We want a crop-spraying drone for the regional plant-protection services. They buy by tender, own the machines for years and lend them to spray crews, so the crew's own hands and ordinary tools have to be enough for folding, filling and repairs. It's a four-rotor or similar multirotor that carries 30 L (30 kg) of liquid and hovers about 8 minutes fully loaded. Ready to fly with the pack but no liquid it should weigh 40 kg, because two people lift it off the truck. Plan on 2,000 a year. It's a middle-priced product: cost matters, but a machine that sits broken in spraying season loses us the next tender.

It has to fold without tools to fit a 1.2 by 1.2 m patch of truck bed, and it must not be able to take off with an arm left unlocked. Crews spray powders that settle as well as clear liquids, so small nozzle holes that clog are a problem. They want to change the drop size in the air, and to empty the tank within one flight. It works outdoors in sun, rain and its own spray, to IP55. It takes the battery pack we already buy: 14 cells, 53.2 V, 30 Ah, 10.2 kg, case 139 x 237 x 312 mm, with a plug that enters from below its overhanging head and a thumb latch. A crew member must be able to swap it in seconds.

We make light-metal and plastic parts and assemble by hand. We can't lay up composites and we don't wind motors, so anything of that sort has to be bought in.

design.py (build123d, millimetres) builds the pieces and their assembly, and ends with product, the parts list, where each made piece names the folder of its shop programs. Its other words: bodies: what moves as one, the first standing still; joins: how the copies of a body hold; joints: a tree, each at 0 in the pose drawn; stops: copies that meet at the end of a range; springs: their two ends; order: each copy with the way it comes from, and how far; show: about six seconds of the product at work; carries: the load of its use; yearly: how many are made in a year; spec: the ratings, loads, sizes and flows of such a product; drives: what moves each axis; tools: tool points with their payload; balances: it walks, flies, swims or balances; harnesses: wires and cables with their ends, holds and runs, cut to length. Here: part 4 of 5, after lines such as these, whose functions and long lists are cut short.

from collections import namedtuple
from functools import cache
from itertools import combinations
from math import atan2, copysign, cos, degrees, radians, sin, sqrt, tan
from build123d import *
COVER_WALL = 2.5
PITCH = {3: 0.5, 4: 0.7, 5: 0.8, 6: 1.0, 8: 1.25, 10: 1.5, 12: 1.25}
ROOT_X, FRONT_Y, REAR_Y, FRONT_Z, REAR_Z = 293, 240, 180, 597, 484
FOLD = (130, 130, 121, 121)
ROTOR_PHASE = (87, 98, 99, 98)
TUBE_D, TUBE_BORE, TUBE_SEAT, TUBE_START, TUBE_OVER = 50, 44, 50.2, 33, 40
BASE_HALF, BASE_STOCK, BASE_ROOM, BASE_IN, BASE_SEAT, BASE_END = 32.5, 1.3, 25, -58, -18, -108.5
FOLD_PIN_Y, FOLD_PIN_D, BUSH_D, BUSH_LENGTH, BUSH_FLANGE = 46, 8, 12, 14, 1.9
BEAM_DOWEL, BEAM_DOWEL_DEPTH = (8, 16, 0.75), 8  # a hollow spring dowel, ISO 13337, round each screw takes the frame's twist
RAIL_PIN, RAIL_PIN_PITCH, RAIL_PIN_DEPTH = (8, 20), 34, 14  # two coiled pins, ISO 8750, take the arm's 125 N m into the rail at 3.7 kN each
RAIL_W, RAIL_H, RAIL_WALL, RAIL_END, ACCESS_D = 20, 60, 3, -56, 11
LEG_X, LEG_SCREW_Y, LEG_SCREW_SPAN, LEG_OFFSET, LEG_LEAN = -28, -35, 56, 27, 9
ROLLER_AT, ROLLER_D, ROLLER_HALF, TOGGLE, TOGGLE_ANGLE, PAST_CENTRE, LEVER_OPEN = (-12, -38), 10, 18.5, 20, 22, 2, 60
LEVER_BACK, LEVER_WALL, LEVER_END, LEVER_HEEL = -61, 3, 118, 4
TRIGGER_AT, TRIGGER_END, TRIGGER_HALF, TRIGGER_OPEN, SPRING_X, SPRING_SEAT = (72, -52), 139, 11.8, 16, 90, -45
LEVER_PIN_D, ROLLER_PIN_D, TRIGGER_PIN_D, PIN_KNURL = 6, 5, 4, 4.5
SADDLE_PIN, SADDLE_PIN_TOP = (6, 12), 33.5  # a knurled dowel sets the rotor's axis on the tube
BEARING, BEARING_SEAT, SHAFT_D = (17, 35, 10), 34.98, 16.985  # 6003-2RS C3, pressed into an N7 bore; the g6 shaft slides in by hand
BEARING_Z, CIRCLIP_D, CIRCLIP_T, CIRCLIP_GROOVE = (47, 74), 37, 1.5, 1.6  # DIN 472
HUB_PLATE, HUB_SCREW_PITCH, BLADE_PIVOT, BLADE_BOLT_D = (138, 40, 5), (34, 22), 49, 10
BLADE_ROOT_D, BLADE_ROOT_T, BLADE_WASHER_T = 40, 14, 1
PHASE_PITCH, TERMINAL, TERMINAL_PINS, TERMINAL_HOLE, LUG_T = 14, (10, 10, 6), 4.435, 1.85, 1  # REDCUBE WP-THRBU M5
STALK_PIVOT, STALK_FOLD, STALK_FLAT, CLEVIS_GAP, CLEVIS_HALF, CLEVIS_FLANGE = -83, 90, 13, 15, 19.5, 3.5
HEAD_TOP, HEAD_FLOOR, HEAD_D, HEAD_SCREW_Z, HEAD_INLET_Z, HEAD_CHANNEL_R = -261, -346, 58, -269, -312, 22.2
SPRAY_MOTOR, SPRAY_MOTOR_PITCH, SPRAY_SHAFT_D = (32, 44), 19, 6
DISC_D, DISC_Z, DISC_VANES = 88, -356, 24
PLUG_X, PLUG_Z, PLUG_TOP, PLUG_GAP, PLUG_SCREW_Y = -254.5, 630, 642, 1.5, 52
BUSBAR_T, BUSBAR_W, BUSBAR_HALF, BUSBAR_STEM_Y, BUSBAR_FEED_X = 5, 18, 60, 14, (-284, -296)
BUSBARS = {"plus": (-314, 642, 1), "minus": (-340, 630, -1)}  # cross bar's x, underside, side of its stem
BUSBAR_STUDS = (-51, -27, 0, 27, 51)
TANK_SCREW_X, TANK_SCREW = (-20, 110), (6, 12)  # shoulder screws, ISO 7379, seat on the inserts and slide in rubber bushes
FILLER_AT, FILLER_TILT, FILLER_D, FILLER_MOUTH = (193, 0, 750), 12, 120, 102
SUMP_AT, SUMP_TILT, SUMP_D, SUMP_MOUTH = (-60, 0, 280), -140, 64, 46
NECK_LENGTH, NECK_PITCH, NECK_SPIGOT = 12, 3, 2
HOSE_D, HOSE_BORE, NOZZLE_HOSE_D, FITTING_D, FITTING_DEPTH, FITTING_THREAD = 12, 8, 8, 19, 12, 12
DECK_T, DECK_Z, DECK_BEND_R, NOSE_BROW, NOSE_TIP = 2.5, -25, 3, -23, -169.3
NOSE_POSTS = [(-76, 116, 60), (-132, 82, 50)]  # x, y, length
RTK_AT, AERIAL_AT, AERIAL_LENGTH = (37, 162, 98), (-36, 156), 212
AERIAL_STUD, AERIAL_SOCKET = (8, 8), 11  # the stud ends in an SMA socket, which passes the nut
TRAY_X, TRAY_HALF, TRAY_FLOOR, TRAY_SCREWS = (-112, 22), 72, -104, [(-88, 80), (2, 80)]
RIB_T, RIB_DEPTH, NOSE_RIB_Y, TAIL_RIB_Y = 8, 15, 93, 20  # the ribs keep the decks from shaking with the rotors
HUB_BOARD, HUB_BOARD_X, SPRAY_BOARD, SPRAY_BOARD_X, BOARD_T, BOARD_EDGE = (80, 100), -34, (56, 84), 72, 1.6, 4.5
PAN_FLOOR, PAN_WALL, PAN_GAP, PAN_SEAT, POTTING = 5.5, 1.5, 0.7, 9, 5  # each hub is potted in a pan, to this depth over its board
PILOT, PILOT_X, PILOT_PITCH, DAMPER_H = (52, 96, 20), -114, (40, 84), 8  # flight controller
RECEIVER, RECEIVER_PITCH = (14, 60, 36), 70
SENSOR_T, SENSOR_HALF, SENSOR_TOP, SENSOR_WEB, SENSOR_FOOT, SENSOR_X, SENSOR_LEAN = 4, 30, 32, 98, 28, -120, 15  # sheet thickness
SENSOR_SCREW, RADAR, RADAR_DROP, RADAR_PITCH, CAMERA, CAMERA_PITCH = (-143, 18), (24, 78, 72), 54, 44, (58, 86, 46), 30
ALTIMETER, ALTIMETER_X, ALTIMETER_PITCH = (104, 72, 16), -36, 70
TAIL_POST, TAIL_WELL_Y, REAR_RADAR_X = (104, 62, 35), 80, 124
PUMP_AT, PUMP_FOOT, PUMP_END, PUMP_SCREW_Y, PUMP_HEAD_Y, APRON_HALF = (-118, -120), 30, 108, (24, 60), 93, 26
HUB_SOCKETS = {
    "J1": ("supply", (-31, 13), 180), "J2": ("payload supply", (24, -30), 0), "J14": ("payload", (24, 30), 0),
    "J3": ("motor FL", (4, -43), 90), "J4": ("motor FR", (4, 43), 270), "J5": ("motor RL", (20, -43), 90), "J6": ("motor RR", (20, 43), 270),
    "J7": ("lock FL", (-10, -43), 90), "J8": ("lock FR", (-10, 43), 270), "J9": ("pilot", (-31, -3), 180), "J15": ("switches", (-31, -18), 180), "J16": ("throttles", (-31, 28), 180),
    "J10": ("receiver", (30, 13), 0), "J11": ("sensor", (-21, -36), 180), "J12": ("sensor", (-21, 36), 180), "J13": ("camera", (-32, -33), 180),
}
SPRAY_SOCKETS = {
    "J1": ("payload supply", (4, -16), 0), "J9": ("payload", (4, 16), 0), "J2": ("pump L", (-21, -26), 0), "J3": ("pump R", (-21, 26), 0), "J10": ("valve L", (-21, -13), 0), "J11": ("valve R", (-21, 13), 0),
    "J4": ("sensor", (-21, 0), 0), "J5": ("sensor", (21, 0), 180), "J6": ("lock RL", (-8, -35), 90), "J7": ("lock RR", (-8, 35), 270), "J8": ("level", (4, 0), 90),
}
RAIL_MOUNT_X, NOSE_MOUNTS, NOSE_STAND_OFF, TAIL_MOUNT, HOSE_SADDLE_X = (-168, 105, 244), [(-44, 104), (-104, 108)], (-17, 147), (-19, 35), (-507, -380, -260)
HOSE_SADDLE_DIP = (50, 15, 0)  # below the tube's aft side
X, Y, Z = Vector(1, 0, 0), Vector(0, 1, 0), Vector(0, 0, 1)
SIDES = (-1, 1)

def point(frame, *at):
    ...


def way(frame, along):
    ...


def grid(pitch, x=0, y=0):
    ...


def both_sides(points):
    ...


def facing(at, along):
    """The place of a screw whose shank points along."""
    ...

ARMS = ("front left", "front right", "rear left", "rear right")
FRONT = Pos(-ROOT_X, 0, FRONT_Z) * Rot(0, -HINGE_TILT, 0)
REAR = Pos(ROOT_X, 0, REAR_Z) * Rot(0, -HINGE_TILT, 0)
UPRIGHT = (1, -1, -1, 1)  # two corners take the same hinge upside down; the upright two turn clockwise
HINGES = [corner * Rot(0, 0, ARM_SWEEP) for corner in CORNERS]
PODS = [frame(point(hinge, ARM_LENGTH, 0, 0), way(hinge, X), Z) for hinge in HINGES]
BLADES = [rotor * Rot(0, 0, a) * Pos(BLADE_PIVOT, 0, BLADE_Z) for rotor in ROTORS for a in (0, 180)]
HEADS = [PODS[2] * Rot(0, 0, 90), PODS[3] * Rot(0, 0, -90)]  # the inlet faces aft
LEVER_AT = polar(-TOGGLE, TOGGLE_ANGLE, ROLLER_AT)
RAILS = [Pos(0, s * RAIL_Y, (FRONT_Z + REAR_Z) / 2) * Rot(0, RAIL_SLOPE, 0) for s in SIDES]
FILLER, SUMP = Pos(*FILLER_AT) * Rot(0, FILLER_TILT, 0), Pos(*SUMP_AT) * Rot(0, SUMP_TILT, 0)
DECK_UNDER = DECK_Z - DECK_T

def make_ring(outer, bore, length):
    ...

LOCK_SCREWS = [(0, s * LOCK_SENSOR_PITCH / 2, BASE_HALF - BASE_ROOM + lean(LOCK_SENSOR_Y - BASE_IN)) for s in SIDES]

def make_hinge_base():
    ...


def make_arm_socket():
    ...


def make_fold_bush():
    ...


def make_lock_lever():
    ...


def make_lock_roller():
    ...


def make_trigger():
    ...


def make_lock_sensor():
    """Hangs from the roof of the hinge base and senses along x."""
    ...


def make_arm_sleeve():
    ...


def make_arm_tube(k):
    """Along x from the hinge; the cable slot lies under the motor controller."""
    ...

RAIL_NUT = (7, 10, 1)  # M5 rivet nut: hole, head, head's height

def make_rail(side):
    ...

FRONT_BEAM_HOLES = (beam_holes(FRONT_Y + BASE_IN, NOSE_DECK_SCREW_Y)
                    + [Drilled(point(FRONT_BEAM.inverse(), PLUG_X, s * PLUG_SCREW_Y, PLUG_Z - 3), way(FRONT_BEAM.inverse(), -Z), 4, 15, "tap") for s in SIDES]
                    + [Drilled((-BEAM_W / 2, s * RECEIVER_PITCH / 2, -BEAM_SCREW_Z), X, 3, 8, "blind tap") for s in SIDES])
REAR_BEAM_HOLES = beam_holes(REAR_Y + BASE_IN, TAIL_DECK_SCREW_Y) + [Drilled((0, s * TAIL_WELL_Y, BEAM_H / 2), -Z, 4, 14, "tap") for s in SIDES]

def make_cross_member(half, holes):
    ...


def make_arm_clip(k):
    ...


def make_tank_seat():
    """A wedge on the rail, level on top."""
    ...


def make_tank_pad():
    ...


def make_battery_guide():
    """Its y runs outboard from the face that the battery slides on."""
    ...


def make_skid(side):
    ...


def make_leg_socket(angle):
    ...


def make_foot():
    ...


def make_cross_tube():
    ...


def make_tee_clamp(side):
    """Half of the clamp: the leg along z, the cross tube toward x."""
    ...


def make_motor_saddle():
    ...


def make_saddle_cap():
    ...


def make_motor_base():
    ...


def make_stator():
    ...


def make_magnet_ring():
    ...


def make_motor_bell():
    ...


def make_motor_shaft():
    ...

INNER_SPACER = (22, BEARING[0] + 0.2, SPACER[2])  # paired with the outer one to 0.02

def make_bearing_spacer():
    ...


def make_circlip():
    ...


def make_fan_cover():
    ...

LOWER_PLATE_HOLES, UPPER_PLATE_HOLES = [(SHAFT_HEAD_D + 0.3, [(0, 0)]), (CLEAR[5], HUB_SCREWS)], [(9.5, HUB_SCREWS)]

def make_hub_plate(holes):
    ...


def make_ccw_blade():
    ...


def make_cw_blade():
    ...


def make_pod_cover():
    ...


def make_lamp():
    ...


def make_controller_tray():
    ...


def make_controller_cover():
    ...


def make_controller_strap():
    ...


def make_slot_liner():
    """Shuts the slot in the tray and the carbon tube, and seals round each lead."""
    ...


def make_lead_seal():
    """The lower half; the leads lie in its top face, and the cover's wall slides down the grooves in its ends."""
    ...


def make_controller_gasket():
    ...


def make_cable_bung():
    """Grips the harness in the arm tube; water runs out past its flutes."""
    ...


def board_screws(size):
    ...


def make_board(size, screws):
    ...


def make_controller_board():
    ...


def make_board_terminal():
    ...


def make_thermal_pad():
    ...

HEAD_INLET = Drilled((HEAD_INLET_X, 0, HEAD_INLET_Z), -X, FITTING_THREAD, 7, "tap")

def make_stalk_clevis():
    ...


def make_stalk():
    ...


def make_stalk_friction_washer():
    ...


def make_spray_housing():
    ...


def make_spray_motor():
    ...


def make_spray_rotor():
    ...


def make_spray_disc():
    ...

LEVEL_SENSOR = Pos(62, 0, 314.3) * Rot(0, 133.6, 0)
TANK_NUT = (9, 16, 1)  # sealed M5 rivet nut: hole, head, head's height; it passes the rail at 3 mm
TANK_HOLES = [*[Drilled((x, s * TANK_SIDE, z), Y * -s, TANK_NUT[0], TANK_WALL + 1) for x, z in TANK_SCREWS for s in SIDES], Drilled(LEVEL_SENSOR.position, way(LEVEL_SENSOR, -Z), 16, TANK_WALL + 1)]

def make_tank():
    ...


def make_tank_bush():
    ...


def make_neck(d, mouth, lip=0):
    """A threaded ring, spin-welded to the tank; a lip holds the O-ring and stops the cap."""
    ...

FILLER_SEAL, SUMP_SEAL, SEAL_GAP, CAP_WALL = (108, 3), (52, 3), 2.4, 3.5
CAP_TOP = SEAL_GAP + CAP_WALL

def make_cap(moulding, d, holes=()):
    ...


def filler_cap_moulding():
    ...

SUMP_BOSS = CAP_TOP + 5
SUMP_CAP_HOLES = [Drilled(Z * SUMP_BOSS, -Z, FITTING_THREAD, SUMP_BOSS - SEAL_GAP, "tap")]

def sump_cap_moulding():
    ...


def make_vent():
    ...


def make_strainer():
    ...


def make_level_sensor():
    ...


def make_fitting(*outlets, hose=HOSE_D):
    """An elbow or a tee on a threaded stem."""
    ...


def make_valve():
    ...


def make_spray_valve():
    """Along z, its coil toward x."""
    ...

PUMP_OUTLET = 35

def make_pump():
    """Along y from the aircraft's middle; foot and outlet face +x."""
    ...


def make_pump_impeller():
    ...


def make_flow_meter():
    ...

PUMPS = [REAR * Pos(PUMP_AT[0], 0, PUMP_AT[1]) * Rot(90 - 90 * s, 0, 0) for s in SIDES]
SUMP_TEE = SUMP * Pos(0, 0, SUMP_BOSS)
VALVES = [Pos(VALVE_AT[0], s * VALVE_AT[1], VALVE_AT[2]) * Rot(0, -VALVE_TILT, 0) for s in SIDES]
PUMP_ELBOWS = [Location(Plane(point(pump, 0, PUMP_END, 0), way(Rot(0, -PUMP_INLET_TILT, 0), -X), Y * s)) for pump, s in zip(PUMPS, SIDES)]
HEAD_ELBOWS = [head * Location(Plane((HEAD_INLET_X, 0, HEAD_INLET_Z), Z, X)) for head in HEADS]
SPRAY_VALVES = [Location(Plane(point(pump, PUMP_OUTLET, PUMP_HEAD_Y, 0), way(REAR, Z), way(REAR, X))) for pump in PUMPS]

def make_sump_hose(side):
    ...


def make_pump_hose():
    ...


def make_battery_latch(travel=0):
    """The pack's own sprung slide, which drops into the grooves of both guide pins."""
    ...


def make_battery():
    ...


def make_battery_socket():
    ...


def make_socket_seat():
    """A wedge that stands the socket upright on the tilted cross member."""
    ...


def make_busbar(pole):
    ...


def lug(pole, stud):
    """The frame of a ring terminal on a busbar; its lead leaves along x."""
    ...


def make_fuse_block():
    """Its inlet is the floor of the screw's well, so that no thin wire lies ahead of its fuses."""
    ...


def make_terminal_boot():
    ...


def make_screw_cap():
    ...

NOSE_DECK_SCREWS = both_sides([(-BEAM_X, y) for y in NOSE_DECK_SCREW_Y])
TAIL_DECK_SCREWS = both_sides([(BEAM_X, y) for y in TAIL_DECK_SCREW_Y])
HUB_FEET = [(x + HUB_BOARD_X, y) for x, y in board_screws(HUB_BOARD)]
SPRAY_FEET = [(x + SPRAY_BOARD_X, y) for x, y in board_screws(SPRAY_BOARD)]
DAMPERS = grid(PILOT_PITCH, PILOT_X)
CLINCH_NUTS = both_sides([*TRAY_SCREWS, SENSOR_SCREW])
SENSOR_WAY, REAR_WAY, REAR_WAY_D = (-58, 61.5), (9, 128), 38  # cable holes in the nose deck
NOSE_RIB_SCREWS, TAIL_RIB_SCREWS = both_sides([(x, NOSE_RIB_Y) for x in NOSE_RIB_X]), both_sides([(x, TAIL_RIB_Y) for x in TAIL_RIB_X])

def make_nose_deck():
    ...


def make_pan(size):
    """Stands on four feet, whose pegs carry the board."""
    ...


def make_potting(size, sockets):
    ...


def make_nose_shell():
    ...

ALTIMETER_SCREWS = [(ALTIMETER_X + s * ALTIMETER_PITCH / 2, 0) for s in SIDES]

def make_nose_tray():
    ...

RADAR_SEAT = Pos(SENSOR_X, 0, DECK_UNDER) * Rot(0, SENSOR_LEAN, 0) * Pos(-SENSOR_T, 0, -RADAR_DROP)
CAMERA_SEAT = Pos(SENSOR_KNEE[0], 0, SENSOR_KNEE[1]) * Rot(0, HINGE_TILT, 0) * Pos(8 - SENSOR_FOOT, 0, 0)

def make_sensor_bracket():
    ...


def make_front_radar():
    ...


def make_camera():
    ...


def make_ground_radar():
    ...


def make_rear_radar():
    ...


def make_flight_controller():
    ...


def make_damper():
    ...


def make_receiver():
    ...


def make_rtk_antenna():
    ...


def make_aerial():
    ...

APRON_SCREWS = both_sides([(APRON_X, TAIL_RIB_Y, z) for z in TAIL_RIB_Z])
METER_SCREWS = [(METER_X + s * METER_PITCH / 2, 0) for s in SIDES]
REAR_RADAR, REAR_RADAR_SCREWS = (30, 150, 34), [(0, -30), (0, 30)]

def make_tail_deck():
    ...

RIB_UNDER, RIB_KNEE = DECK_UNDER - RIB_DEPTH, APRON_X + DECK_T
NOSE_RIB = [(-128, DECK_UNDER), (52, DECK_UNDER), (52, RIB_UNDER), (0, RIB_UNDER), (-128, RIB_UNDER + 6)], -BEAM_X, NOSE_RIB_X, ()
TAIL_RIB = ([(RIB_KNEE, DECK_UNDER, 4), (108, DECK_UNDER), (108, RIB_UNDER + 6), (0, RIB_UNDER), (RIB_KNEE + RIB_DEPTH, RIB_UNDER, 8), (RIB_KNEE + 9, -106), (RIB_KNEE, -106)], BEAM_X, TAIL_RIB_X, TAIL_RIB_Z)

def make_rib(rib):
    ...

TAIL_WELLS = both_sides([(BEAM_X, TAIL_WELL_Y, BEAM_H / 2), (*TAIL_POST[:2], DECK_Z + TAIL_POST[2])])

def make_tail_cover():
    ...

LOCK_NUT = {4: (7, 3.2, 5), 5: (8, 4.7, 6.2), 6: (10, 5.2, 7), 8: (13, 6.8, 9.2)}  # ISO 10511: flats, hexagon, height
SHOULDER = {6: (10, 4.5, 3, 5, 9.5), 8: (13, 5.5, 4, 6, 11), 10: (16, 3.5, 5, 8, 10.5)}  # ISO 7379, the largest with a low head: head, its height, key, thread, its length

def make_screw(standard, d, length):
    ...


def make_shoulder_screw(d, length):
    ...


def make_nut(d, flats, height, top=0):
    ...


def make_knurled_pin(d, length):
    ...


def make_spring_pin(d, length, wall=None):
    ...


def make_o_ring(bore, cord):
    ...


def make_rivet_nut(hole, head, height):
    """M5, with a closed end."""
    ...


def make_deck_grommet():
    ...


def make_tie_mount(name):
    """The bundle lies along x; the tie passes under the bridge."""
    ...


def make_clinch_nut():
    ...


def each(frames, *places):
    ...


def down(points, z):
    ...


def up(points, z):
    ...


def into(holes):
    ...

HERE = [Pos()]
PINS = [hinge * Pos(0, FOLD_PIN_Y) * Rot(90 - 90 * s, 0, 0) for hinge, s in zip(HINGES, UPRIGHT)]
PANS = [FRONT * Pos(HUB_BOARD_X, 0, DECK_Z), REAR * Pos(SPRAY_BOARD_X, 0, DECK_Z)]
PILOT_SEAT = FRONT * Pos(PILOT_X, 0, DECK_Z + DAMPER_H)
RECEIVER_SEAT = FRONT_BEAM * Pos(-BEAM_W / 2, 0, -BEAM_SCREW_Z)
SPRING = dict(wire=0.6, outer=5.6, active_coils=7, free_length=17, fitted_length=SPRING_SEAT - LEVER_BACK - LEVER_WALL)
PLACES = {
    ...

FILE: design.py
    "Tank screw": each(into(TANK_HOLES[:4]), Pos(0, 0, TANK_NUT[2] + TANK_SCREW[1])),
    "Filler neck": [FILLER], "Sump neck": [SUMP], "Filler cap": [FILLER], "Filler seal": [FILLER * Pos(0, 0, SEAL_GAP / 2)], "Vent": [FILLER * Pos(0, 0, CAP_TOP)], "Sump cap": [SUMP], "Sump seal": [SUMP * Pos(0, 0, SEAL_GAP / 2)], "Strainer": [SUMP],

    "Level sensor": [LEVEL_SENSOR], "Sump tee": [SUMP_TEE], "Nozzle elbow": HEAD_ELBOWS, "Elbow": PUMP_ELBOWS, "Suction valve": VALVES, "Left sump hose": HERE, "Right sump hose": HERE, "Pump hose": VALVES,
    "Pump": PUMPS, "Pump impeller": PUMPS, "Spray valve": SPRAY_VALVES, "Pump screw": each(PUMPS, *[facing((PUMP_FOOT + DECK_T, y, 0), -X) for y in PUMP_SCREW_Y]),
    "Flow meter": [REAR], "Flow meter screw": each([REAR], *down(METER_SCREWS, DECK_Z)),

    "Battery": HERE, "Battery latch": HERE, "Battery socket": HERE, "Socket seat": HERE, "Socket screw": down(both_sides([(PLUG_X, PLUG_SCREW_Y)]), PLUG_Z + 4),
    "Plus busbar": [Pos(0, 0, BUSBARS["plus"][1])], "Minus busbar": [Pos(0, 0, BUSBARS["minus"][1])],
    "Busbar screw": (FEEDS := [Pos(x, side * BUSBAR_STEM_Y, z + BUSBAR_T) for _, z, side in BUSBARS.values() for x in BUSBAR_FEED_X]),
    "Terminal screw": [Pos(x, y, z + BUSBAR_T + LUG_T) for x, z, _ in BUSBARS.values() for y in BUSBAR_STUDS],
    "Fuse block": [lug("plus", 0)], "Terminal boot": [lug(pole, y) for pole in BUSBARS for y in BUSBAR_STUDS if y or pole == "minus"], "Screw cap": [lug("plus", 0) * Pos(0, 0, LUG_T), *FEEDS],
    "Nose deck": [FRONT * Pos(0, 0, DECK_UNDER)], "Tail deck": [REAR], "Deck screw": each([FRONT], *up(NOSE_DECK_SCREWS[2:], DECK_UNDER)) + each([REAR], *up(TAIL_DECK_SCREWS[2:], DECK_UNDER)),
    "Nose rib": [FRONT * Pos(0, s * NOSE_RIB_Y + RIB_T / 2) * Rot(90, 0, 0) for s in SIDES], "Tail rib": [REAR * Pos(0, s * TAIL_RIB_Y + RIB_T / 2) * Rot(90, 0, 0) for s in SIDES],
    "Rib screw": each([FRONT], *down(NOSE_RIB_SCREWS, DECK_Z)) + each([REAR], *down(TAIL_RIB_SCREWS, DECK_Z), *[facing(p, X) for p in APRON_SCREWS]),
    "Rib bolt": each([FRONT], *up(NOSE_DECK_SCREWS[:2], RIB_UNDER)) + each([REAR], *up(TAIL_DECK_SCREWS[:2], RIB_UNDER)), "Deck grommet": each([FRONT], *down(both_sides([REAR_WAY]), DECK_UNDER)),
    "Clinch nut": each([FRONT], *down(CLINCH_NUTS, DECK_Z)),
    "Hub pan": PANS[:1], "Hub board": [PANS[0] * Pos(0, 0, PAN_SEAT)], "Hub potting": PANS[:1],
    "Spray hub pan": PANS[1:], "Spray hub board": [PANS[1] * Pos(0, 0, PAN_SEAT)], "Spray hub potting": PANS[1:],
    "Pan screw": each([FRONT], *up(HUB_FEET, DECK_UNDER)) + each([REAR], *up(SPRAY_FEET, DECK_UNDER)),
    "Flight controller": [PILOT_SEAT], "Damper": each([FRONT], *down(DAMPERS, DECK_Z)), "Damper screw": each([FRONT], *up(DAMPERS, DECK_UNDER)),
    "Receiver": [RECEIVER_SEAT], "Receiver screw": [RECEIVER_SEAT * facing((-2, s * RECEIVER_PITCH / 2, 0), X) for s in SIDES],
    "Radio aerial": each([FRONT], *down(both_sides([AERIAL_AT]), DECK_UNDER)), "Aerial nut": each([FRONT], *down(both_sides([AERIAL_AT]), DECK_Z)),
    "RTK antenna": each([FRONT], *down(both_sides([RTK_AT]), RTK_AT[2])), "Antenna nut": each([FRONT], *up(both_sides([RTK_AT]), RTK_AT[2] - COVER_WALL)),
    "Nose shell": [FRONT], "Nose tray": [FRONT], "Tail cover": [REAR], "Tray screw": each([FRONT], *up(both_sides(TRAY_SCREWS), DECK_UNDER - 3)),
    "Long spacer": each([FRONT], *down(both_sides(NOSE_POSTS[:1]), DECK_Z)), "Middle spacer": each([FRONT], *down(both_sides(NOSE_POSTS[1:]), DECK_Z)), "Short spacer": each([REAR], *down(both_sides([TAIL_POST]), DECK_Z)),
    "Spacer screw": each([FRONT], *up(both_sides(NOSE_POSTS), DECK_UNDER)) + each([REAR], *up(both_sides([TAIL_POST]), DECK_UNDER)),
    "Cover screw": [FRONT * Pos(x, y, DECK_Z + length + COVER_WALL) for x, y, length in both_sides(NOSE_POSTS)] + [REAR * Pos(x, y, z + COVER_WALL) for x, y, z in TAIL_WELLS],
    "Tie mount": [place for rail, s in zip(RAILS, SIDES) for place in (*[rail * Pos(x, 0, -RAIL_H / 2) * Rot(180, 0, turn) for x, turn in zip(RAIL_MOUNT_X, (0, 0, 90))],
                  *[FRONT * Pos(x, s * y, DECK_Z) * Rot(0, 0, 90) for x, y in NOSE_MOUNTS], REAR * Pos(TAIL_MOUNT[0], s * TAIL_MOUNT[1], DECK_UNDER) * Rot(180, 0, 0))],
    "Stand-off tie mount": [FRONT * Pos(NOSE_STAND_OFF[0], s * NOSE_STAND_OFF[1], DECK_Z) * Rot(0, 0, 75 * s) for s in SIDES],
    "Hose saddle": [pod * Rot((90 + dip) * s, 0, 0) * Pos(x, 0, TUBE_D / 2) for pod, s in zip(PODS[2:], SIDES) for x, dip in zip(HOSE_SADDLE_X, HOSE_SADDLE_DIP)],
    "Sensor bracket": [FRONT], "Bracket screw": each([FRONT], *up(both_sides([SENSOR_SCREW]), DECK_UNDER - SENSOR_T)),
    "Front radar": [FRONT * RADAR_SEAT], "Camera": [FRONT * CAMERA_SEAT], "Ground radar": [FRONT * Pos(ALTIMETER_X, 0, TRAY_FLOOR)], "Rear radar": [REAR * Pos(REAR_RADAR_X, 0, DECK_UNDER)],
    "Sensor screw": [FRONT * RADAR_SEAT * facing((SENSOR_T, s * RADAR_PITCH / 2, 0), -X) for s in SIDES] + [FRONT * CAMERA_SEAT * Pos(0, s * CAMERA_PITCH / 2, SENSOR_T) for s in SIDES]
    + each([FRONT], *down(ALTIMETER_SCREWS, TRAY_FLOOR + COVER_WALL)) + each([REAR * Pos(REAR_RADAR_X, 0)], *down(REAR_RADAR_SCREWS, DECK_Z)),
}
SCREWS = {  # those that go into metal carry a patch of thread lock
    **dict.fromkeys(["Rail screw", "Motor screw", "Hub screw"], ("ISO4762", 5, 14)), "Saddle screw": ("ISO4762", 5, 20), "Leg bolt": ("ISO4762", 5, 55),
    **dict.fromkeys(["Clip screw", "Tank seat screw", "Busbar screw"], ("ISO7380", 5, 14)), **dict.fromkeys(["Terminal screw", "Lug screw"], ("ISO7380", 5, 6)),
    "Cross member screw": ("ISO4762", 6, 60), "Leg socket screw": ("ISO7380", 6, 16), "Retainer screw": ("ISO7380", 6, 12), "Tube screw": ("ISO4026", 6, 10), "Stop screw": ("ISO4026", 8, 10),
    **dict.fromkeys(["Pod screw", "Socket screw"], ("ISO4762", 4, 16)), **dict.fromkeys(["Foot screw", "Strap screw"], ("ISO4762", 4, 20)),
    **dict.fromkeys(["Rib screw", "Deck screw", "Spacer screw", "Cover screw", "Bracket screw", "Pump screw", "Flow meter screw"], ("ISO7380", 4, 10)), "Tray screw": ("ISO7380", 4, 8), "Rib bolt": ("ISO7380", 4, 25),
    **dict.fromkeys(["Motor cover screw", "Collar screw", "Controller board screw", "Spray housing screw", "Spray motor screw", "Disc screw", "Receiver screw", "Sensor screw"], ("ISO7380", 3, 8)),
    "Damper screw": ("ISO7380", 3, 6), "Controller cover screw": ("ISO7380", 3, 10), "Tee screw": ("TAPPING", 4.2, 16), "Guide screw": ("TAPPING", 4.8, 16),
    "Lock sensor screw": ("ISO7380", 3, 14), "Pan screw": ("TAPPING", 2.9, 9.5),
}


def placed(name, piece=None):
    piece = piece or make_screw(*SCREWS[name])
    return [place * piece for place in PLACES[name]]


if __name__ == "__main__":
    assembly = Compound(children=[
        *placed("Front cross member", make_cross_member(FRONT_Y + BASE_IN, FRONT_BEAM_HOLES)),  # Front cross member
        *placed("Rear cross member", make_cross_member(REAR_Y + BASE_IN, REAR_BEAM_HOLES)),  # Rear cross member
        *placed("Left rail", make_rail(-1)),  # Left rail
        *placed("Right rail", make_rail(1)),  # Right rail
        *placed("Hinge base", make_hinge_base()),  # Hinge base
        *placed("Cross member screw"),  # Cross member screw
        *placed("Cross member dowel", make_spring_pin(*BEAM_DOWEL)),  # Cross member dowel
        *placed("Rail screw"),  # Rail screw
        *placed("Rail pin", make_spring_pin(*RAIL_PIN)),  # Rail pin
        *placed("Lock sensor", make_lock_sensor()),  # Lock sensor
        *placed("Lock sensor screw"),  # Lock sensor screw
        *placed("Front arm clip", make_arm_clip(0)),  # Front arm clip
        *placed("Rear arm clip", make_arm_clip(2)),  # Rear arm clip
        *placed("Clip screw"),  # Clip screw
        *placed("Rail nut", make_rivet_nut(*RAIL_NUT)),  # Rail nut
        *placed("Tank seat", make_tank_seat()),  # Tank seat
        *placed("Tank seat screw"),  # Tank seat screw
        *placed("Tank pad", make_tank_pad()),  # Tank pad
        *placed("Battery guide", make_battery_guide()),  # Battery guide
        *placed("Guide screw"),  # Guide screw
        *placed("Front left leg socket", make_leg_socket(-LEG_LEAN)),  # Front left leg socket
        *placed("Front right leg socket", make_leg_socket(LEG_LEAN)),  # Front right leg socket
        *placed("Rear leg socket", make_leg_socket(0)),  # Rear leg socket
        *placed("Leg socket screw"),  # Leg socket screw
        *placed("Left skid", make_skid(-1)),  # Left skid
        *placed("Right skid", make_skid(1)),  # Right skid
        *placed("Leg bolt"),  # Leg bolt
        *placed("Leg nut", make_nut(5, *LOCK_NUT[5])),  # Leg nut
        *placed("Foot", make_foot()),  # Foot
        *placed("Foot washer", make_ring(9, 4.3, 0.8)),  # Foot washer
        *placed("Foot screw"),  # Foot screw
        *placed("Foot nut", make_nut(4, *LOCK_NUT[4])),  # Foot nut
        *placed("Cross tube", make_cross_tube()),  # Cross tube
        *placed("Tee clamp A", make_tee_clamp(1)),  # Tee clamp A
        *placed("Tee clamp B", make_tee_clamp(-1)),  # Tee clamp B
        *placed("Tee screw"),  # Tee screw
        *placed("Arm socket", make_arm_socket()),  # Arm socket
        *placed("Fold bush", make_fold_bush()),  # Fold bush
        *placed("Fold pin", make_shoulder_screw(FOLD_PIN_D, 65)),  # Fold pin
        *placed("Fold nut", make_nut(6, *LOCK_NUT[6])),  # Fold nut
        *placed("Stop screw"),  # Stop screw
        *placed("Lock lever", make_lock_lever()),  # Lock lever
        *placed("Lever pin", make_knurled_pin(LEVER_PIN_D, 65)),  # Lever pin
        *placed("Lock roller", make_lock_roller()),  # Lock roller
        *placed("Roller pin", make_knurled_pin(ROLLER_PIN_D, 50)),  # Roller pin
        *placed("Trigger", make_trigger()),  # Trigger
        *placed("Trigger pin", make_knurled_pin(TRIGGER_PIN_D, 35)),  # Trigger pin
        *placed("Trigger spring", make_ring(SPRING["outer"], SPRING["outer"] - 2 * SPRING["wire"], SPRING["fitted_length"])),  # Trigger spring
        *placed("Left arm tube", make_arm_tube(0)),  # Left arm tube
        *placed("Right arm tube", make_arm_tube(1)),  # Right arm tube
        *placed("Tube screw"),  # Tube screw
        *placed("Arm sleeve", make_arm_sleeve()),  # Arm sleeve
        *placed("Motor saddle", make_motor_saddle()),  # Motor saddle
        *placed("Saddle pin", make_knurled_pin(*SADDLE_PIN)),  # Saddle pin
        *placed("Saddle cap", make_saddle_cap()),  # Saddle cap
        *placed("Saddle screw"),  # Saddle screw
        *placed("Motor screw"),  # Motor screw
        *placed("Motor base", make_motor_base()),  # Motor base
        *placed("Motor stator", make_stator()),  # Motor stator
        *placed("Bearing outer ring", make_ring(BEARING[1], 22.9, BEARING[2])),  # Bearing outer ring
        *placed("Bearing inner ring", make_ring(22.8, BEARING[0], BEARING[2])),  # Bearing inner ring
        *placed("Bearing spacer", make_bearing_spacer()),  # Bearing spacer
        *placed("Inner spacer", make_ring(*INNER_SPACER)),  # Inner spacer
        *placed("Circlip", make_circlip()),  # Circlip
        *placed("Motor rotor ring", make_magnet_ring()),  # Motor rotor ring
        *placed("Motor bell", make_motor_bell()),  # Motor bell
        *placed("Motor shaft", make_motor_shaft()),  # Motor shaft
        *placed("Shaft retainer", make_ring(22, 6.6, 2)),  # Shaft retainer
        *placed("Retainer screw"),  # Retainer screw
        *placed("Motor cover", make_fan_cover()),  # Motor cover
        *placed("Motor cover screw"),  # Motor cover screw
        *placed("Lower hub plate", make_hub_plate(LOWER_PLATE_HOLES)),  # Lower hub plate
        *placed("Upper hub plate", make_hub_plate(UPPER_PLATE_HOLES)),  # Upper hub plate
        *placed("Hub screw"),  # Hub screw
        *placed("Propeller blade CW", make_cw_blade()),  # Propeller blade CW
        *placed("Propeller blade CCW", make_ccw_blade()),  # Propeller blade CCW
        *placed("Friction washer", make_ring(36, 10.2, BLADE_WASHER_T)),  # Friction washer
        *placed("Pivot bolt", make_shoulder_screw(BLADE_BOLT_D, 25)),  # Pivot bolt
        *placed("Pivot nut", make_nut(8, *LOCK_NUT[8])),  # Pivot nut
        *placed("Pod cover", make_pod_cover()),  # Pod cover
        *placed("Pod screw"),  # Pod screw
        *placed("Collar screw"),  # Collar screw
        *placed("Lamp", make_lamp()),  # Lamp
        *placed("Controller tray", make_controller_tray()),  # Controller tray
        *placed("Controller strap", make_controller_strap()),  # Controller strap
        *placed("Strap screw"),  # Strap screw
        *placed("Cable bung", make_cable_bung()),  # Cable bung
        *placed("Slot liner", make_slot_liner()),  # Slot liner
        *placed("Thermal pad", make_thermal_pad()),  # Thermal pad
        *placed("Motor controller board", make_controller_board()),  # Motor controller board
        *placed("Controller board screw"),  # Controller board screw
        *placed("Board terminal", make_board_terminal()),  # Board terminal
        *placed("Lug screw"),  # Lug screw
        *placed("Controller gasket", make_controller_gasket()),  # Controller gasket
        *placed("Lead seal", make_lead_seal()),  # Lead seal
        *placed("Controller cover", make_controller_cover()),  # Controller cover
        *placed("Controller cover screw"),  # Controller cover screw
        *placed("Stalk clevis", make_stalk_clevis()),  # Stalk clevis
        *placed("Stalk", make_stalk()),  # Stalk
        *placed("Stalk bolt", make_shoulder_screw(8, 40)),  # Stalk bolt
        *placed("Stalk nut", make_nut(6, *LOCK_NUT[6])),  # Stalk nut
        *placed("Stalk washer", make_ring(24, 8.4, 2)),  # Stalk washer
        *placed("Stalk friction washer", make_stalk_friction_washer()),  # Stalk friction washer
        *placed("Spray housing", make_spray_housing()),  # Spray housing
        *placed("Spray housing screw"),  # Spray housing screw
        *placed("Spray motor", make_spray_motor()),  # Spray motor
        *placed("Spray motor rotor", make_spray_rotor()),  # Spray motor rotor
        *placed("Spray motor screw"),  # Spray motor screw
        *placed("Spray disc", make_spray_disc()),  # Spray disc
        *placed("Disc washer", make_ring(9, 3.2, 0.8)),  # Disc washer
        *placed("Disc screw"),  # Disc screw
        *placed("Tank", make_tank()),  # Tank
        *placed("Tank insert", make_rivet_nut(*TANK_NUT)),  # Tank insert
        *placed("Tank bush", make_tank_bush()),  # Tank bush
        *placed("Tank screw", make_shoulder_screw(*TANK_SCREW)),  # Tank screw
        *placed("Filler neck", make_neck(FILLER_D, FILLER_MOUTH, FILLER_SEAL[0])),  # Filler neck
        *placed("Sump neck", make_neck(SUMP_D, SUMP_MOUTH)),  # Sump neck
        *placed("Filler cap", make_cap(filler_cap_moulding(), FILLER_D)),  # Filler cap
        *placed("Filler seal", make_o_ring(*FILLER_SEAL)),  # Filler seal
        *placed("Vent", make_vent()),  # Vent
        *placed("Sump cap", make_cap(sump_cap_moulding(), SUMP_D, SUMP_CAP_HOLES)),  # Sump cap
        *placed("Sump seal", make_o_ring(*SUMP_SEAL)),  # Sump seal
        *placed("Strainer", make_strainer()),  # Strainer
        *placed("Level sensor", make_level_sensor()),  # Level sensor
        *placed("Sump tee", make_fitting(Y, -Y)),  # Sump tee
        *placed("Nozzle elbow", make_fitting(X, hose=NOZZLE_HOSE_D)),  # Nozzle elbow
        *placed("Elbow", make_fitting(X)),  # Elbow
        *placed("Suction valve", make_valve()),  # Suction valve
        *placed("Left sump hose", make_sump_hose(-1)),  # Left sump hose
        *placed("Right sump hose", make_sump_hose(1)),  # Right sump hose
        *placed("Pump hose", make_pump_hose()),  # Pump hose
        *placed("Pump", make_pump()),  # Pump
        *placed("Pump impeller", make_pump_impeller()),  # Pump impeller
        *placed("Spray valve", make_spray_valve()),  # Spray valve
        *placed("Pump screw"),  # Pump screw
        *placed("Flow meter", make_flow_meter()),  # Flow meter
        *placed("Flow meter screw"),  # Flow meter screw
        *placed("Battery", make_battery()),  # Battery
        *placed("Battery latch", make_battery_latch()),  # Battery latch
        *placed("Battery socket", make_battery_socket()),  # Battery socket
        *placed("Socket seat", make_socket_seat()),  # Socket seat
        *placed("Socket screw"),  # Socket screw
        *placed("Plus busbar", make_busbar("plus")),  # Plus busbar
        *placed("Minus busbar", make_busbar("minus")),  # Minus busbar
        *placed("Busbar screw"),  # Busbar screw
        *placed("Terminal screw"),  # Terminal screw
        *placed("Fuse block", make_fuse_block()),  # Fuse block
        *placed("Terminal boot", make_terminal_boot()),  # Terminal boot
        *placed("Screw cap", make_screw_cap()),  # Screw cap
        *placed("Nose deck", make_nose_deck()),  # Nose deck
        *placed("Tail deck", make_tail_deck()),  # Tail deck
        *placed("Deck screw"),  # Deck screw
        *placed("Nose rib", make_rib(NOSE_RIB)),  # Nose rib
        *placed("Tail rib", make_rib(TAIL_RIB)),  # Tail rib
        *placed("Rib screw"),  # Rib screw
        *placed("Rib bolt"),  # Rib bolt
        *placed("Deck grommet", make_deck_grommet()),  # Deck grommet
        *placed("Clinch nut", make_clinch_nut()),  # Clinch nut
        *placed("Hub pan", make_pan(HUB_BOARD)),  # Hub pan
        *placed("Spray hub pan", make_pan(SPRAY_BOARD)),  # Spray hub pan
        *placed("Hub board", make_board(HUB_BOARD, board_screws(HUB_BOARD))),  # Hub board
        *placed("Spray hub board", make_board(SPRAY_BOARD, board_screws(SPRAY_BOARD))),  # Spray hub board
        *placed("Hub potting", make_potting(HUB_BOARD, HUB_SOCKETS)),  # Hub potting
        *placed("Spray hub potting", make_potting(SPRAY_BOARD, SPRAY_SOCKETS)),  # Spray hub potting
        *placed("Pan screw"),  # Pan screw
        *placed("Flight controller", make_flight_controller()),  # Flight controller
        *placed("Damper", make_damper()),  # Damper
        *placed("Damper screw"),  # Damper screw
        *placed("Receiver", make_receiver()),  # Receiver
        *placed("Receiver screw"),  # Receiver screw
        *placed("Radio aerial", make_aerial()),  # Radio aerial
        *placed("Aerial nut", make_nut(8, 13, 4)),  # Aerial nut
        *placed("RTK antenna", make_rtk_antenna()),  # RTK antenna
        *placed("Antenna nut", make_nut(10, 16, 5)),  # Antenna nut
        *placed("Nose shell", make_nose_shell()),  # Nose shell
        *placed("Nose tray", make_nose_tray()),  # Nose tray
        *placed("Tail cover", make_tail_cover()),  # Tail cover
        *placed("Tray screw"),  # Tray screw
        *placed("Long spacer", make_nut(4, 7, NOSE_POSTS[0][2])),  # Long spacer
        *placed("Middle spacer", make_nut(4, 7, NOSE_POSTS[1][2])),  # Middle spacer
        *placed("Short spacer", make_nut(4, 7, TAIL_POST[2])),  # Short spacer
        *placed("Spacer screw"),  # Spacer screw
        *placed("Cover screw"),  # Cover screw
        *placed("Tie mount", make_tie_mount("Tie mount")),  # Tie mount
        *placed("Stand-off tie mount", make_tie_mount("Stand-off tie mount")),  # Stand-off tie mount
        *placed("Hose saddle", make_tie_mount("Hose saddle")),  # Hose saddle
        *placed("Sensor bracket", make_sensor_bracket()),  # Sensor bracket
        *placed("Bracket screw"),  # Bracket screw
        *placed("Front radar", make_front_radar()),  # Front radar
        *placed("Camera", make_camera()),  # Camera
        *placed("Ground radar", make_ground_radar()),  # Ground radar
        *placed("Rear radar", make_rear_radar()),  # Rear radar
        *placed("Sensor screw"),  # Sensor screw
    ])


# ---------------------------------------------------------------- the product
def of(k, *names, among=4):
    """The copies that belong to the k-th of so many like groups."""
    return [f"{name}-{k * len(PLACES[name]) // among + i + 1}" for name in names for i in range(len(PLACES[name]) // among)]


def every(*names):
    return of(0, *names, among=1)


def one(k, name):
    return f"{name}-{k + 1}"


def place_of(copy):
    name, _, number = copy.rpartition("-")
    return PLACES[name][int(number) - 1]


def thread(d, start, end, male=False, pitch=None):
    return {"male": male, "d": d, "pitch": pitch or PITCH[d], "from": Vector(start), "to": Vector(end)}


def tapped(d, places, along, depth):
    return [thread(d, p, Vector(p) + along * depth) for p in places]


def made(material, finish, *names, **more):
    return {name: {"folder": name.lower().replace(" ", "_"), "material": material, "finish": finish, **more} for name in names}


def unit(name, finish, grams=None, threads=(), material=None, **more):
    return {k: v for k, v in dict(bought=name, finish=finish, grams=grams, threads=list(threads), material=material, **more).items() if v}


def shoulder_screw(name, d, length):
    return unit(name, "stainless steel", threads=[thread(SHOULDER[d][3], Z * -length, Z * -(length + SHOULDER[d][4]), True)], material=STAINLESS)


BLACK, DARK, GREY, PALE, PAINT, GRAPHITE, STAINLESS = "#1b1b1e plastic", "#3c3d42 plastic", "#909098 plastic", "#c9c9d1 plastic", "#2a2a2e paint", "#38383e paint", "stainless steel 304"
MOTOR, SPRAY_MOTOR_NAME = "frameless outrunner motor 111 x 28, 36N42P, 48 KV, 53 V 2200 W (5500 W peak), sensorless", "sealed brushless spray motor with driver, 53 V 100 W, 15000 rpm"
PUMP = "brushless motor with driver and magnetic-drive impeller pump, 53 V 100 W, 6 L/min"
STEM = [thread(FITTING_THREAD, Z * 0, Z * -6, True)]

PIECES = {
    **made("aluminium 6063-T6", GRAPHITE, "Front cross member", "Rear cross member"),
    **made("aluminium 6061-T6", GRAPHITE, "Left rail", "Right rail", "Cross tube", "Left skid", "Right skid"),
    **made("aluminium 6061-T6", "aluminium", "Bearing spacer", "Inner spacer"), **made("aluminium 6061-T6", PAINT, "Nose rib", "Tail rib"),
    **made("aluminium 7075-T6", GRAPHITE, "Lower hub plate", "Upper hub plate"),
    **made("aluminium 5052-H32", PAINT, "Nose deck", "Tail deck", "Sensor bracket"),
    **made("aluminium A380", PAINT, "Hinge base", "Arm socket", "Front left leg socket", "Front right leg socket", "Rear leg socket", "Motor saddle", "Saddle cap", "Motor base", "Motor bell",
           "Controller tray", "Controller strap", "Controller cover"),
    **made("aluminium A380", "#77777e paint", "Lock lever"),
    **made("stainless steel 303", "stainless steel", "Motor shaft"), **made("stainless steel 420", "stainless steel", "Lock roller"), **made(STAINLESS, "stainless steel", "Trigger spring"),
    **made("copper", "#b02a20 paint", "Plus busbar"), **made("copper", PAINT, "Minus busbar"),
    **made("PA6-GF30", BLACK, "Propeller blade CW", "Propeller blade CCW", "Front arm clip", "Rear arm clip", "Motor cover", "Socket seat"),
    **made("PA6-GF30", DARK, "Tank seat", "Tee clamp A", "Tee clamp B", "Stalk clevis", "Stalk", "Spray disc"),
    **made("aluminium A380", GRAPHITE, "Spray housing", threads=tapped(FITTING_THREAD, [HEAD_INLET.at], -X, 6)),
    **made("PA6-GF30", GREY, "Pod cover", "Battery guide"), **made("PA6-GF30", "#c0281e plastic", "Trigger"),
    **made("ASA", DARK, "Nose shell", "Tail cover"), **made("ASA", BLACK, "Nose tray"), **made("PC-ABS V0", BLACK, "Hub pan", "Spray hub pan"),
    **made("HDPE", PALE, "Tank"), **made("HDPE", PALE, "Filler neck", threads=[thread(FILLER_D, Z * 0, Z * -NECK_LENGTH, True, NECK_PITCH)]),
    **made("HDPE", PALE, "Sump neck", threads=[thread(SUMP_D, Z * 0, Z * -NECK_LENGTH, True, NECK_PITCH)]), **made("PP", DARK, "Filler cap", threads=[thread(FILLER_D, Z * -3, Z * (1 - NECK_LENGTH), pitch=NECK_PITCH)]),
    **made("PP", BLACK, "Sump cap", threads=[thread(SUMP_D, Z * -3, Z * (1 - NECK_LENGTH), pitch=NECK_PITCH), thread(FITTING_THREAD, Z * SUMP_BOSS, Z * SEAL_GAP)]),
    **made("rubber EPDM", "#3a3a3f rubber", "Foot", "Arm sleeve", "Tank pad", "Stalk friction washer", "Slot liner", "Lead seal", "Controller gasket", "Cable bung"), **made("silicone", "grey rubber", "Thermal pad"),
    **made("FR4", "green", "Motor controller board", "Hub board", "Spray hub board"),
    **{name: {"bought": f"{standard} {'M' * (standard != 'TAPPING')}{d}x{length}", "finish": "stainless steel"} for name, (standard, d, length) in SCREWS.items()},
    **{name: {"bought": standard, "finish": "stainless steel"} for name, standard in {
        "Leg nut": "ISO7040 M5", "Foot nut": "ISO10511 M4", "Fold nut": "ISO7040 M6", "Stalk nut": "ISO7040 M6", "Pivot nut": "ISO7040 M8", "Aerial nut": "ISO4035 M8",
        "Antenna nut": "ISO4035 M10", "Foot washer": "ISO7089 M4", "Bearing outer ring": "BEARING 6003", "Bearing inner ring": "BEARING 6003",
        "Clinch nut": "CLINCH M4"}.items()},
    "Filler seal": {"bought": "ORING 108x3", "material": "rubber FKM"}, "Sump seal": {"bought": "ORING 52x3", "material": "rubber FKM"},
    **{name: unit(standard, "stainless steel", material=STAINLESS) for name, standard in {
        "Circlip": "internal circlip DIN 472 35 x 1.5", "Shaft retainer": "large washer ISO 7094 M6", "Stalk washer": "large washer ISO 7093 M8", "Disc washer": "large washer ISO 7093 M3"}.items()},
    **{name: unit(f"hexagon spacer M4 x {length}, female both ends", "aluminium", threads=[thread(4, Z * 0, Z * length)], material="aluminium 6061-T6")
       for name, (_, _, length) in zip(("Long spacer", "Middle spacer", "Short spacer"), (*NOSE_POSTS, TAIL_POST))},
    **{name: unit(f"hardened hinge pin {size}, one end knurled", "stainless steel", material="stainless steel 420") for name, size in {"Lever pin": "6 x 65", "Roller pin": "5 x 50", "Trigger pin": "4 x 35"}.items()},
    "Fold pin": shoulder_screw("shoulder screw ISO 7379 8 x 65, M6, class 12.9, zinc-nickel plated", FOLD_PIN_D, 65) | {"finish": "zinc steel", "material": "steel 42CrMo4"},
    "Stalk bolt": shoulder_screw("shoulder screw ISO 7379 8 x 40, M6", 8, 40), "Tank screw": shoulder_screw("shoulder screw ISO 7379 6 x 12, M5", *TANK_SCREW),
    "Tank bush": unit("flanged rubber bush 6 x 10 x 14, 50 Shore A", "black rubber", material="rubber EPDM"),
    "Cross member dowel": unit("slotted spring pin ISO 13337 8 x 16", "stainless steel", material="stainless steel 420"),
    "Rail pin": unit("coiled spring pin ISO 8750 8 x 20", "stainless steel", material="stainless steel 420"), "Saddle pin": unit("hardened dowel 6 x 12, one end knurled", "stainless steel", material="stainless steel 420"),
    "Pivot bolt": shoulder_screw("low-head shoulder screw 10 x 25, M8", BLADE_BOLT_D, 25),
    "Fold bush": unit("flanged bronze bush 8 x 12 x 16", "bronze", material="phosphor bronze"), "Friction washer": unit("acetal thrust washer 10 x 36 x 1", BLACK, material="acetal (POM)"),
    **dict.fromkeys(["Left arm tube", "Right arm tube"], unit("roll-wrapped carbon fibre tube 50 x 44, cut and drilled", "#303036 plastic", 460, material="carbon fibre")),
    "Motor stator": unit(MOTOR, "copper", 900), "Motor rotor ring": unit(MOTOR, "#85858d paint", 340),
    "Lock sensor": unit("potted flush inductive sensor 8 x 8, 2 mm range, PNP normally open, 12 V 0.1 W", BLACK, 8, tapped(3, [(x, y, 0) for x, y, _ in LOCK_SCREWS], -Z, 7)),
    "Lamp": unit("potted LED navigation lamp 53 V 3 W", DARK, 20),
    "Spray motor": unit(SPRAY_MOTOR_NAME, PAINT, 100, tapped(3, [(0, s * SPRAY_MOTOR_PITCH / 2, 0) for s in SIDES], Z, 7)),
    "Spray motor rotor": unit(SPRAY_MOTOR_NAME, "stainless steel", 45, tapped(3, [(0, 0, DISC_Z - HEAD_FLOOR - 2.9)], Z, 10)),
    "Pump": unit(PUMP, BLACK, 290, tapped(4, [(PUMP_FOOT, y, 0) for y in PUMP_SCREW_Y], -X, 10) + tapped(FITTING_THREAD, [(0, PUMP_END, 0)], -Y, 9) + tapped(FITTING_THREAD, [(PUMP_OUTLET, PUMP_HEAD_Y, 0)], -X, 8)),
    "Pump impeller": unit(PUMP, PALE, 50),
    "Flow meter": unit("two-channel electromagnetic flow meter 12 V 1 W", BLACK, 210, tapped(4, [(x, y, DECK_UNDER) for x, y in METER_SCREWS], -Z, 10)),
    "Sump tee": unit("push-in swivel tee for 12 mm hose, M12 x 1.25", DARK, 18, STEM, "acetal (POM)"), "Elbow": unit("push-in swivel elbow for 12 mm hose, M12 x 1.25", GREY, 14, STEM, "acetal (POM)"),
    "Nozzle elbow": unit("push-in swivel elbow for 8 mm hose, M12 x 1.25, with a 0.05 bar anti-drip duckbill", DARK, 11, STEM, "acetal (POM)"),
    "Spray valve": unit("potted solenoid valve, normally closed, 6 mm FKM seat, 0 to 1.5 bar, 53 V 5 W, swivel stem M12 x 1.25, push-in for 12 mm hose", BLACK, 75, STEM),
    "Suction valve": unit("push-in shut-off valve for 12 mm hose", GREY, 28, material="acetal (POM)"),
    **dict.fromkeys(["Left sump hose", "Right sump hose", "Pump hose"], unit("polyurethane hose 12 x 8", "#b4b4bc rubber", material="TPU")),
    "Tie mount": unit("push-in cable tie mount for a 6.5 mm hole", BLACK, material="PA6"), "Stand-off tie mount": unit("push-in stand-off cable tie mount, 38 mm", BLACK, material="PA6"),
    "Hose saddle": unit("bonded cable tie mount for round tube", BLACK, material="PA6"),
    "Tank insert": unit("sealed closed-end rivet nut M5 for plastics, large head", "stainless steel", threads=[thread(5, Z * 4, Z * -11.5)], material=STAINLESS),
    "Rail nut": unit("knurled closed-end rivet nut M5", "stainless steel", threads=[thread(5, Z * 1, Z * -11.5)], material=STAINLESS),
    "Deck grommet": unit("open rubber grommet for a 38 mm hole in 2.5 mm sheet", "black rubber", material="rubber EPDM"),
    "Vent": unit("snap-in tank breather valve", "#e8962a plastic", 6, material="PP"), "Strainer": unit("basket strainer, 50 mesh", PALE, 12, material="PP"),
    "Level sensor": unit("push-in liquid level sensor with FKM grommet, 12 V 0.1 W", BLACK, 20),
    **{name: unit("lithium battery pack 14S 53.2 V 30 Ah with BMS protection, thermistor, fuse, power switch and sprung thumb latch", finish, grams)
       for name, finish, grams in (("Battery", "#86868e plastic", 10200), ("Battery latch", DARK, 30))},
    "Battery socket": unit("blade battery socket 60 V 300 A with two grooved steel guide pins", BLACK, 120, tapped(5, [(x, side * BUSBAR_STEM_Y, z) for _, z, side in BUSBARS.values() for x in BUSBAR_FEED_X], -Z, 10)),
    "Fuse block": unit("sealed stud-mount fuse block with leads, four ceramic fuses 3 A, breaking 10 kA at 125 V DC", BLACK, 45),
    "Terminal boot": unit("EPDM boot for an M5 ring terminal", "black rubber", material="rubber EPDM"), "Screw cap": unit("EPDM cap for an M5 button head", "black rubber", material="rubber EPDM"),

    "Board terminal": unit("solder-in screw terminal REDCUBE WP-THRBU M5, 85 A", "tin", threads=[thread(5, Z * TERMINAL[2], Z * 0.6)], material="brass C360"),
    **dict.fromkeys(["Hub potting", "Spray hub potting"], unit("two-part polyurethane potting compound, Shore A 60", "grey rubber", material="polyurethane rubber")),
    "Flight controller": unit("potted IP67 flight controller with IMU, compass and dual RTK receiver, 12 V 6 W", GRAPHITE, 130, tapped(3, [(x, y, 0) for x, y in grid(PILOT_PITCH)], Z, 7)),
    "Damper": unit("silicone vibration damper M3, male and female", "#4a78c0 rubber", 2, [thread(3, Z * 0, Z * 4.5), thread(3, Z * DAMPER_H, Z * (DAMPER_H + 5), True)]),
    "Receiver": unit("potted IP67 2.4 GHz radio and video link, 12 V 4 W", GRAPHITE, 55),
    "Radio aerial": unit("2.4 GHz bulkhead aerial with a sealed SMA socket", DARK, 25, [thread(AERIAL_STUD[0], Z * 0, Z * AERIAL_STUD[1], True)]), "RTK antenna": unit("helical RTK antenna", DARK, 25, [thread(10, Z * 0, Z * -10, True)]),
    "Front radar": unit("obstacle radar 12 V 3 W, CAN", DARK, 110, tapped(3, [(0, s * RADAR_PITCH / 2, 0) for s in SIDES], -X, 8)),
    "Ground radar": unit("terrain radar 12 V 2 W, CAN", DARK, 95, tapped(3, [(s * ALTIMETER_PITCH / 2, 0, 0) for s in SIDES], -Z, 8)),
    "Rear radar": unit("rear obstacle radar 12 V 3 W, CAN", BLACK, 110, tapped(3, [(x, y, 0) for x, y in REAR_RADAR_SCREWS], -Z, 8)),
    "Camera": unit("720p camera with two lamps, 12 V 8 W", DARK, 110, tapped(3, [(0, s * CAMERA_PITCH / 2, 0) for s in SIDES], -Z, 8)),
}
PIECES["Cross member screw"]["bought"] += " A4-80"  # tightened to 12 N m

TUBES = ["Left arm tube-1", "Right arm tube-1", "Left arm tube-2", "Right arm tube-2"]
BLADE_COPIES = every("Propeller blade CW")[:2] + every("Propeller blade CCW") + every("Propeller blade CW")[2:]
CLIP_COPIES, LEG_SOCKETS = every("Front arm clip", "Rear arm clip"), every("Front left leg socket", "Front right leg socket", "Rear leg socket")
HANDS = ("left", "right")
BLADE_FOLD, BLADE_RANGE, STOW_TURN = 90, {1: (-121, 123), -1: (-123, 121)}, (5, -5, -18, 18)
bodies, joins, joints, stops, drives, springs = {"frame": []}, [], [], [], [], []


def hinge(name, on, moves, place, at, axis=Z, **more):
    joints.append({"name": name, "type": "hinge", "on": on, "moves": moves, "at": point(place, *at), "axis": way(place, axis), **more})


def stowed(k):
    """What is moved before an arm folds."""
    arm = ARMS[k]
    return {f"{arm} rotor": 90 - ROTOR_PHASE[k] + STOW_TURN[k], f"{arm} blade 1": BLADE_FOLD, f"{arm} blade 2": -BLADE_FOLD, **({f"{HANDS[k - 2]} stalk": STALK_FOLD} if k > 1 else {})}


for k, arm in enumerate(ARMS):
    socket, lever, trigger, tube = one(k, "Arm socket"), one(k, "Lock lever"), one(k, "Trigger"), TUBES[k]
    bodies[f"{arm} arm"] = [tube, *of(k, "Arm socket", "Fold bush", "Stop screw", "Lever pin", "Tube screw", "Arm sleeve", "Motor saddle", "Saddle pin", "Saddle cap", "Saddle screw", "Motor screw", "Motor base", "Motor stator", "Bearing outer ring",
                                      "Bearing spacer", "Circlip", "Pod cover", "Pod screw", "Collar screw", "Controller tray", "Controller strap", "Strap screw", "Slot liner", "Thermal pad", "Motor controller board",
                                      "Controller board screw", "Controller cover", "Controller cover screw", "Cable bung", "Board terminal", "Lug screw", "Controller gasket", "Lead seal"),
                            *([one(k, "Lamp")] if k < 2 else of(k - 2, "Stalk clevis", "Stalk bolt", "Stalk nut", "Stalk washer", "Stalk friction washer", "Hose saddle", among=2))]
    bodies[f"{arm} lever"] = of(k, "Lock lever", "Lock roller", "Roller pin", "Trigger pin", "Trigger spring")  # the roller turns freely on its pin
    bodies[f"{arm} trigger"] = [trigger]
    bodies[f"{arm} rotor"] = of(k, "Motor rotor ring", "Motor bell", "Motor shaft", "Bearing inner ring", "Inner spacer", "Shaft retainer", "Retainer screw", "Motor cover", "Motor cover screw", "Lower hub plate", "Upper hub plate",
                                "Hub screw", "Friction washer", "Pivot bolt", "Pivot nut")
    hinge(f"{arm} fold", "frame", f"{arm} arm", HINGES[k], (0, FOLD_PIN_Y, 0), range=[0, FOLD[k]], holds_by=[one(k, "Lock roller"), one(k, "Hinge base")],
          after={**stowed(k), f"{arm} trigger": TRIGGER_OPEN, f"{arm} lever": LEVER_OPEN})
    hinge(f"{arm} lever", f"{arm} arm", f"{arm} lever", HINGES[k], (*LEVER_AT, 0), -Z, range=[0, LEVER_OPEN], after={f"{arm} trigger": TRIGGER_OPEN}, holds_by=[trigger, socket])
    hinge(f"{arm} trigger", f"{arm} lever", f"{arm} trigger", HINGES[k], (*TRIGGER_AT, 0), -Z, range=[0, TRIGGER_OPEN])
    hinge(f"{arm} rotor", f"{arm} arm", f"{arm} rotor", PODS[k], (0, 0, BEARING_Z[1]))
    for i in range(2):
        blade, name = BLADE_COPIES[2 * k + i], f"{arm} blade {i + 1}"
        bodies[name] = [blade]
        hinge(name, f"{arm} rotor", name, BLADES[2 * k + i], (0, 0, 0), range=BLADE_RANGE[UPRIGHT[k]], holds_by=[one(4 * k + 2 * i, "Friction washer"), blade])
    stops += [{"joint": f"{arm} {joint}", "at": at, "between": pair} for joint, at, pair in (
        ("fold", 0, of(k, "Stop screw", "Hinge base")), ("fold", FOLD[k], [one(k, "Arm sleeve"), CLIP_COPIES[k]]), ("lever", 0, [lever, socket]), ("lever", LEVER_OPEN, [lever, socket]),
        ("trigger", 0, [trigger, lever]), ("trigger", TRIGGER_OPEN, [trigger, lever]))]
    springs.append({"copy": one(k, "Trigger spring"), "from": [f"{arm} lever", point(HINGES[k], SPRING_X, LEVER_BACK + LEVER_WALL, 0)], "to": [f"{arm} trigger", point(HINGES[k], SPRING_X, SPRING_SEAT, 0)]})
    drives.append({"joint": f"{arm} rotor", "by": of(k, "Motor stator", "Motor rotor ring"), "rated": 12, "peak": 26, "speed": 2200 * 6, "brake": False})
    joins += [*[[c, socket, "press"] for c in of(k, "Fold bush", "Lever pin")], *[[c, lever, "press"] for c in of(k, "Roller pin", "Trigger pin")], [tube, socket, "glue"], [one(k, "Arm sleeve"), tube, "glue"],
              *[[c, tube, "clamp"] for c in of(k, "Motor saddle", "Saddle cap", "Controller tray", "Controller strap")], [*of(k, "Motor stator", "Motor base"), "glue"], [*of(k, "Motor rotor ring", "Motor bell"), "glue"],
              [*of(k, "Motor shaft", "Motor bell"), "press"], *[[c, one(k, "Motor base"), "press"] for c in of(k, "Bearing outer ring")], [*of(k, "Saddle pin", "Motor saddle"), "press"],
              *[[c, seat, "press"] for c in of(k, "Rail pin") for seat in (one(k, "Hinge base"), f"{HANDS[k % 2].title()} rail-1")], [one(k, "Cable bung"), tube, "press"],
              *[[c, seat, "press"] for c in of(k, "Cross member dowel") for seat in (one(k, "Hinge base"), every("Front cross member", "Rear cross member")[k // 2])],
              *[[c, one(k, "Motor controller board"), "solder"] for c in of(k, "Board terminal")],
              *[[half, seat, "glue"] for half, seat in zip(of(k, "Lead seal"), of(k, "Controller gasket", "Controller cover"))],
              [*of(k, "Circlip", "Motor base"), "snap"], *[[c, one(k, "Controller tray"), "glue"] for c in of(k, "Thermal pad", "Slot liner")]]  # the pad is self-adhesive

for k, hand in enumerate(HANDS):
    stalk, clevis, skid, hose, valve = one(k, "Stalk"), one(k, "Stalk clevis"), f"{hand.title()} skid-1", f"{hand.title()} sump hose-1", one(k, "Suction valve")
    bodies[f"{hand} stalk"] = [one(k, "Nozzle elbow"), *of(k, "Stalk", "Spray housing", "Spray housing screw", "Spray motor", "Spray motor screw", among=2)]
    bodies[f"{hand} spray disc"] = of(k, "Spray motor rotor", "Spray disc", "Disc washer", "Disc screw", among=2)
    bodies[f"{hand} pump"] = [one(k, "Pump impeller")]
    hinge(f"{hand} stalk", f"rear {hand} arm", f"{hand} stalk", PODS[k + 2], (0, 0, STALK_PIVOT), Y, range=[0, STALK_FOLD], holds_by=[one(2 * k, "Stalk friction washer"), stalk])
    hinge(f"{hand} spray disc", f"{hand} stalk", f"{hand} spray disc", HEADS[k], (0, 0, HEAD_FLOOR))
    hinge(f"{hand} pump", "frame", f"{hand} pump", PUMPS[k], (0, 55, 0), Y)
    stops += [{"joint": f"{hand} stalk", "at": at, "between": [stalk, clevis]} for at in (0, STALK_FOLD)]
    # On its rated torque a disc throws 6 L/min at 3,000 rpm, or 1.9 L/min at 9,500 rpm, where its controller caps it
    drives += [{"joint": f"{hand} spray disc", "by": of(k, "Spray motor", "Spray motor rotor", among=2), "rated": 0.06, "peak": 0.2, "speed": 9500 * 6},
               {"joint": f"{hand} pump", "by": of(k, "Pump", "Pump impeller", among=2), "rated": 0.13, "peak": 0.4, "speed": 6000 * 6}]
    halves = of(k, "Tee clamp A", "Tee clamp B", among=2)
    joins += [*[[c, skid, "clamp"] for c in (one(k, "Foot"), one(k + 2, "Foot"), *halves)], *[[c, "Cross tube-1", "clamp"] for c in halves], [one(k, "Tank pad"), f"{hand.title()} rail-1", "glue"],
              # the fittings' toothed collets hold the hoses
              [hose, "Sump tee-1", "press"], [hose, valve, "press"], [one(k, "Pump hose"), valve, "press"], [one(k, "Pump hose"), one(k, "Elbow"), "press"],
              *[[c, TUBES[k + 2], "glue"] for c in of(k, "Hose saddle", among=2)], *[[c, f"{hand.title()} rail-1", "crimp"] for c in of(k, "Rail nut", among=2)], [one(k, "Deck grommet"), "Nose deck-1", "snap"],
              *[[c, seat, "snap"] for c, seat in zip(of(k, "Tie mount", "Stand-off tie mount", among=2), [f"{hand.title()} rail-1"] * 3 + ["Nose deck-1", "Nose deck-1", "Tail deck-1", "Nose deck-1"])]]
# Rivet nuts are upset behind the wall, and the necks spin-welded
joins += [*[[c, "Tank-1", "crimp"] for c in every("Tank insert")], *[[c, "Tank-1", "weld"] for c in every("Filler neck", "Sump neck")],
          ["Level sensor-1", "Tank-1", "snap"], ["Vent-1", "Filler cap-1", "snap"],
          *[[c, "Nose deck-1", "press"] for c in every("Clinch nut")], ["Battery latch-1", "Battery socket-1", "snap"],
          *[[f"{hub} potting-1", f"{hub} {piece}-1", "glue"] for hub in ("Hub", "Spray hub") for piece in ("pan", "board")],
          # boots and caps are bedded in adhesive sealant
          *[[c, seat, "glue"] for c, seat in zip(every("Terminal boot", "Screw cap"), every(*["Plus busbar"] * 4, *["Minus busbar"] * 5, "Fuse block", *["Plus busbar"] * 2, *["Minus busbar"] * 2))]]


# ---------------------------------------------------------------- order of assembly
def put(copies, source=None, travel=60, **more):
    return [{"put": [copies] if isinstance(copies, str) else copies, **({"from": source, "travel": travel} if source else {}), **more}]


def fasten(copies, travel=None, toward=1):
    """Screws, nuts and pins go in along their own axes."""
    steps = {}
    for copy in copies:
        name, source = copy.rpartition("-")[0], way(place_of(copy), Z) * toward
        steps.setdefault((name, *(round(v, 3) + 0 for v in source)), put([], source, travel or SCREWS.get(name, (0, 0, 12))[2] + 2)[0])["put"].append(copy)
    return list(steps.values())


def group(name, steps, source=None, travel=60, **more):
    return [{"group": name, "steps": steps}, *put(f"@{name}", source, travel, **more)]


def stack(copies, source, travel=60):
    return [step for copy in copies for step in put(copy, source, travel)]


def motor_steps(k):
    top = way(PODS[k], Z)
    lower, upper = zip(of(k, "Bearing outer ring"), of(k, "Bearing inner ring"))
    bell = put(one(k, "Motor bell")) + put(one(k, "Motor shaft"), top, 70) + put(one(k, "Motor rotor ring"), -top)
    return (put(one(k, "Motor base")) + stack([list(lower), *of(k, "Bearing spacer", "Inner spacer"), list(upper), *of(k, "Circlip", "Motor stator")], top) + group(f"{ARMS[k]} bell", bell, top)
            + put(one(k, "Shaft retainer"), -top) + fasten(of(k, "Retainer screw")) + put(one(k, "Motor cover"), top) + fasten(of(k, "Motor cover screw"))
            + group(f"{ARMS[k]} saddle", put(one(k, "Motor saddle")) + put(one(k, "Saddle pin"), top), -top) + fasten(of(k, "Motor screw"), 55))
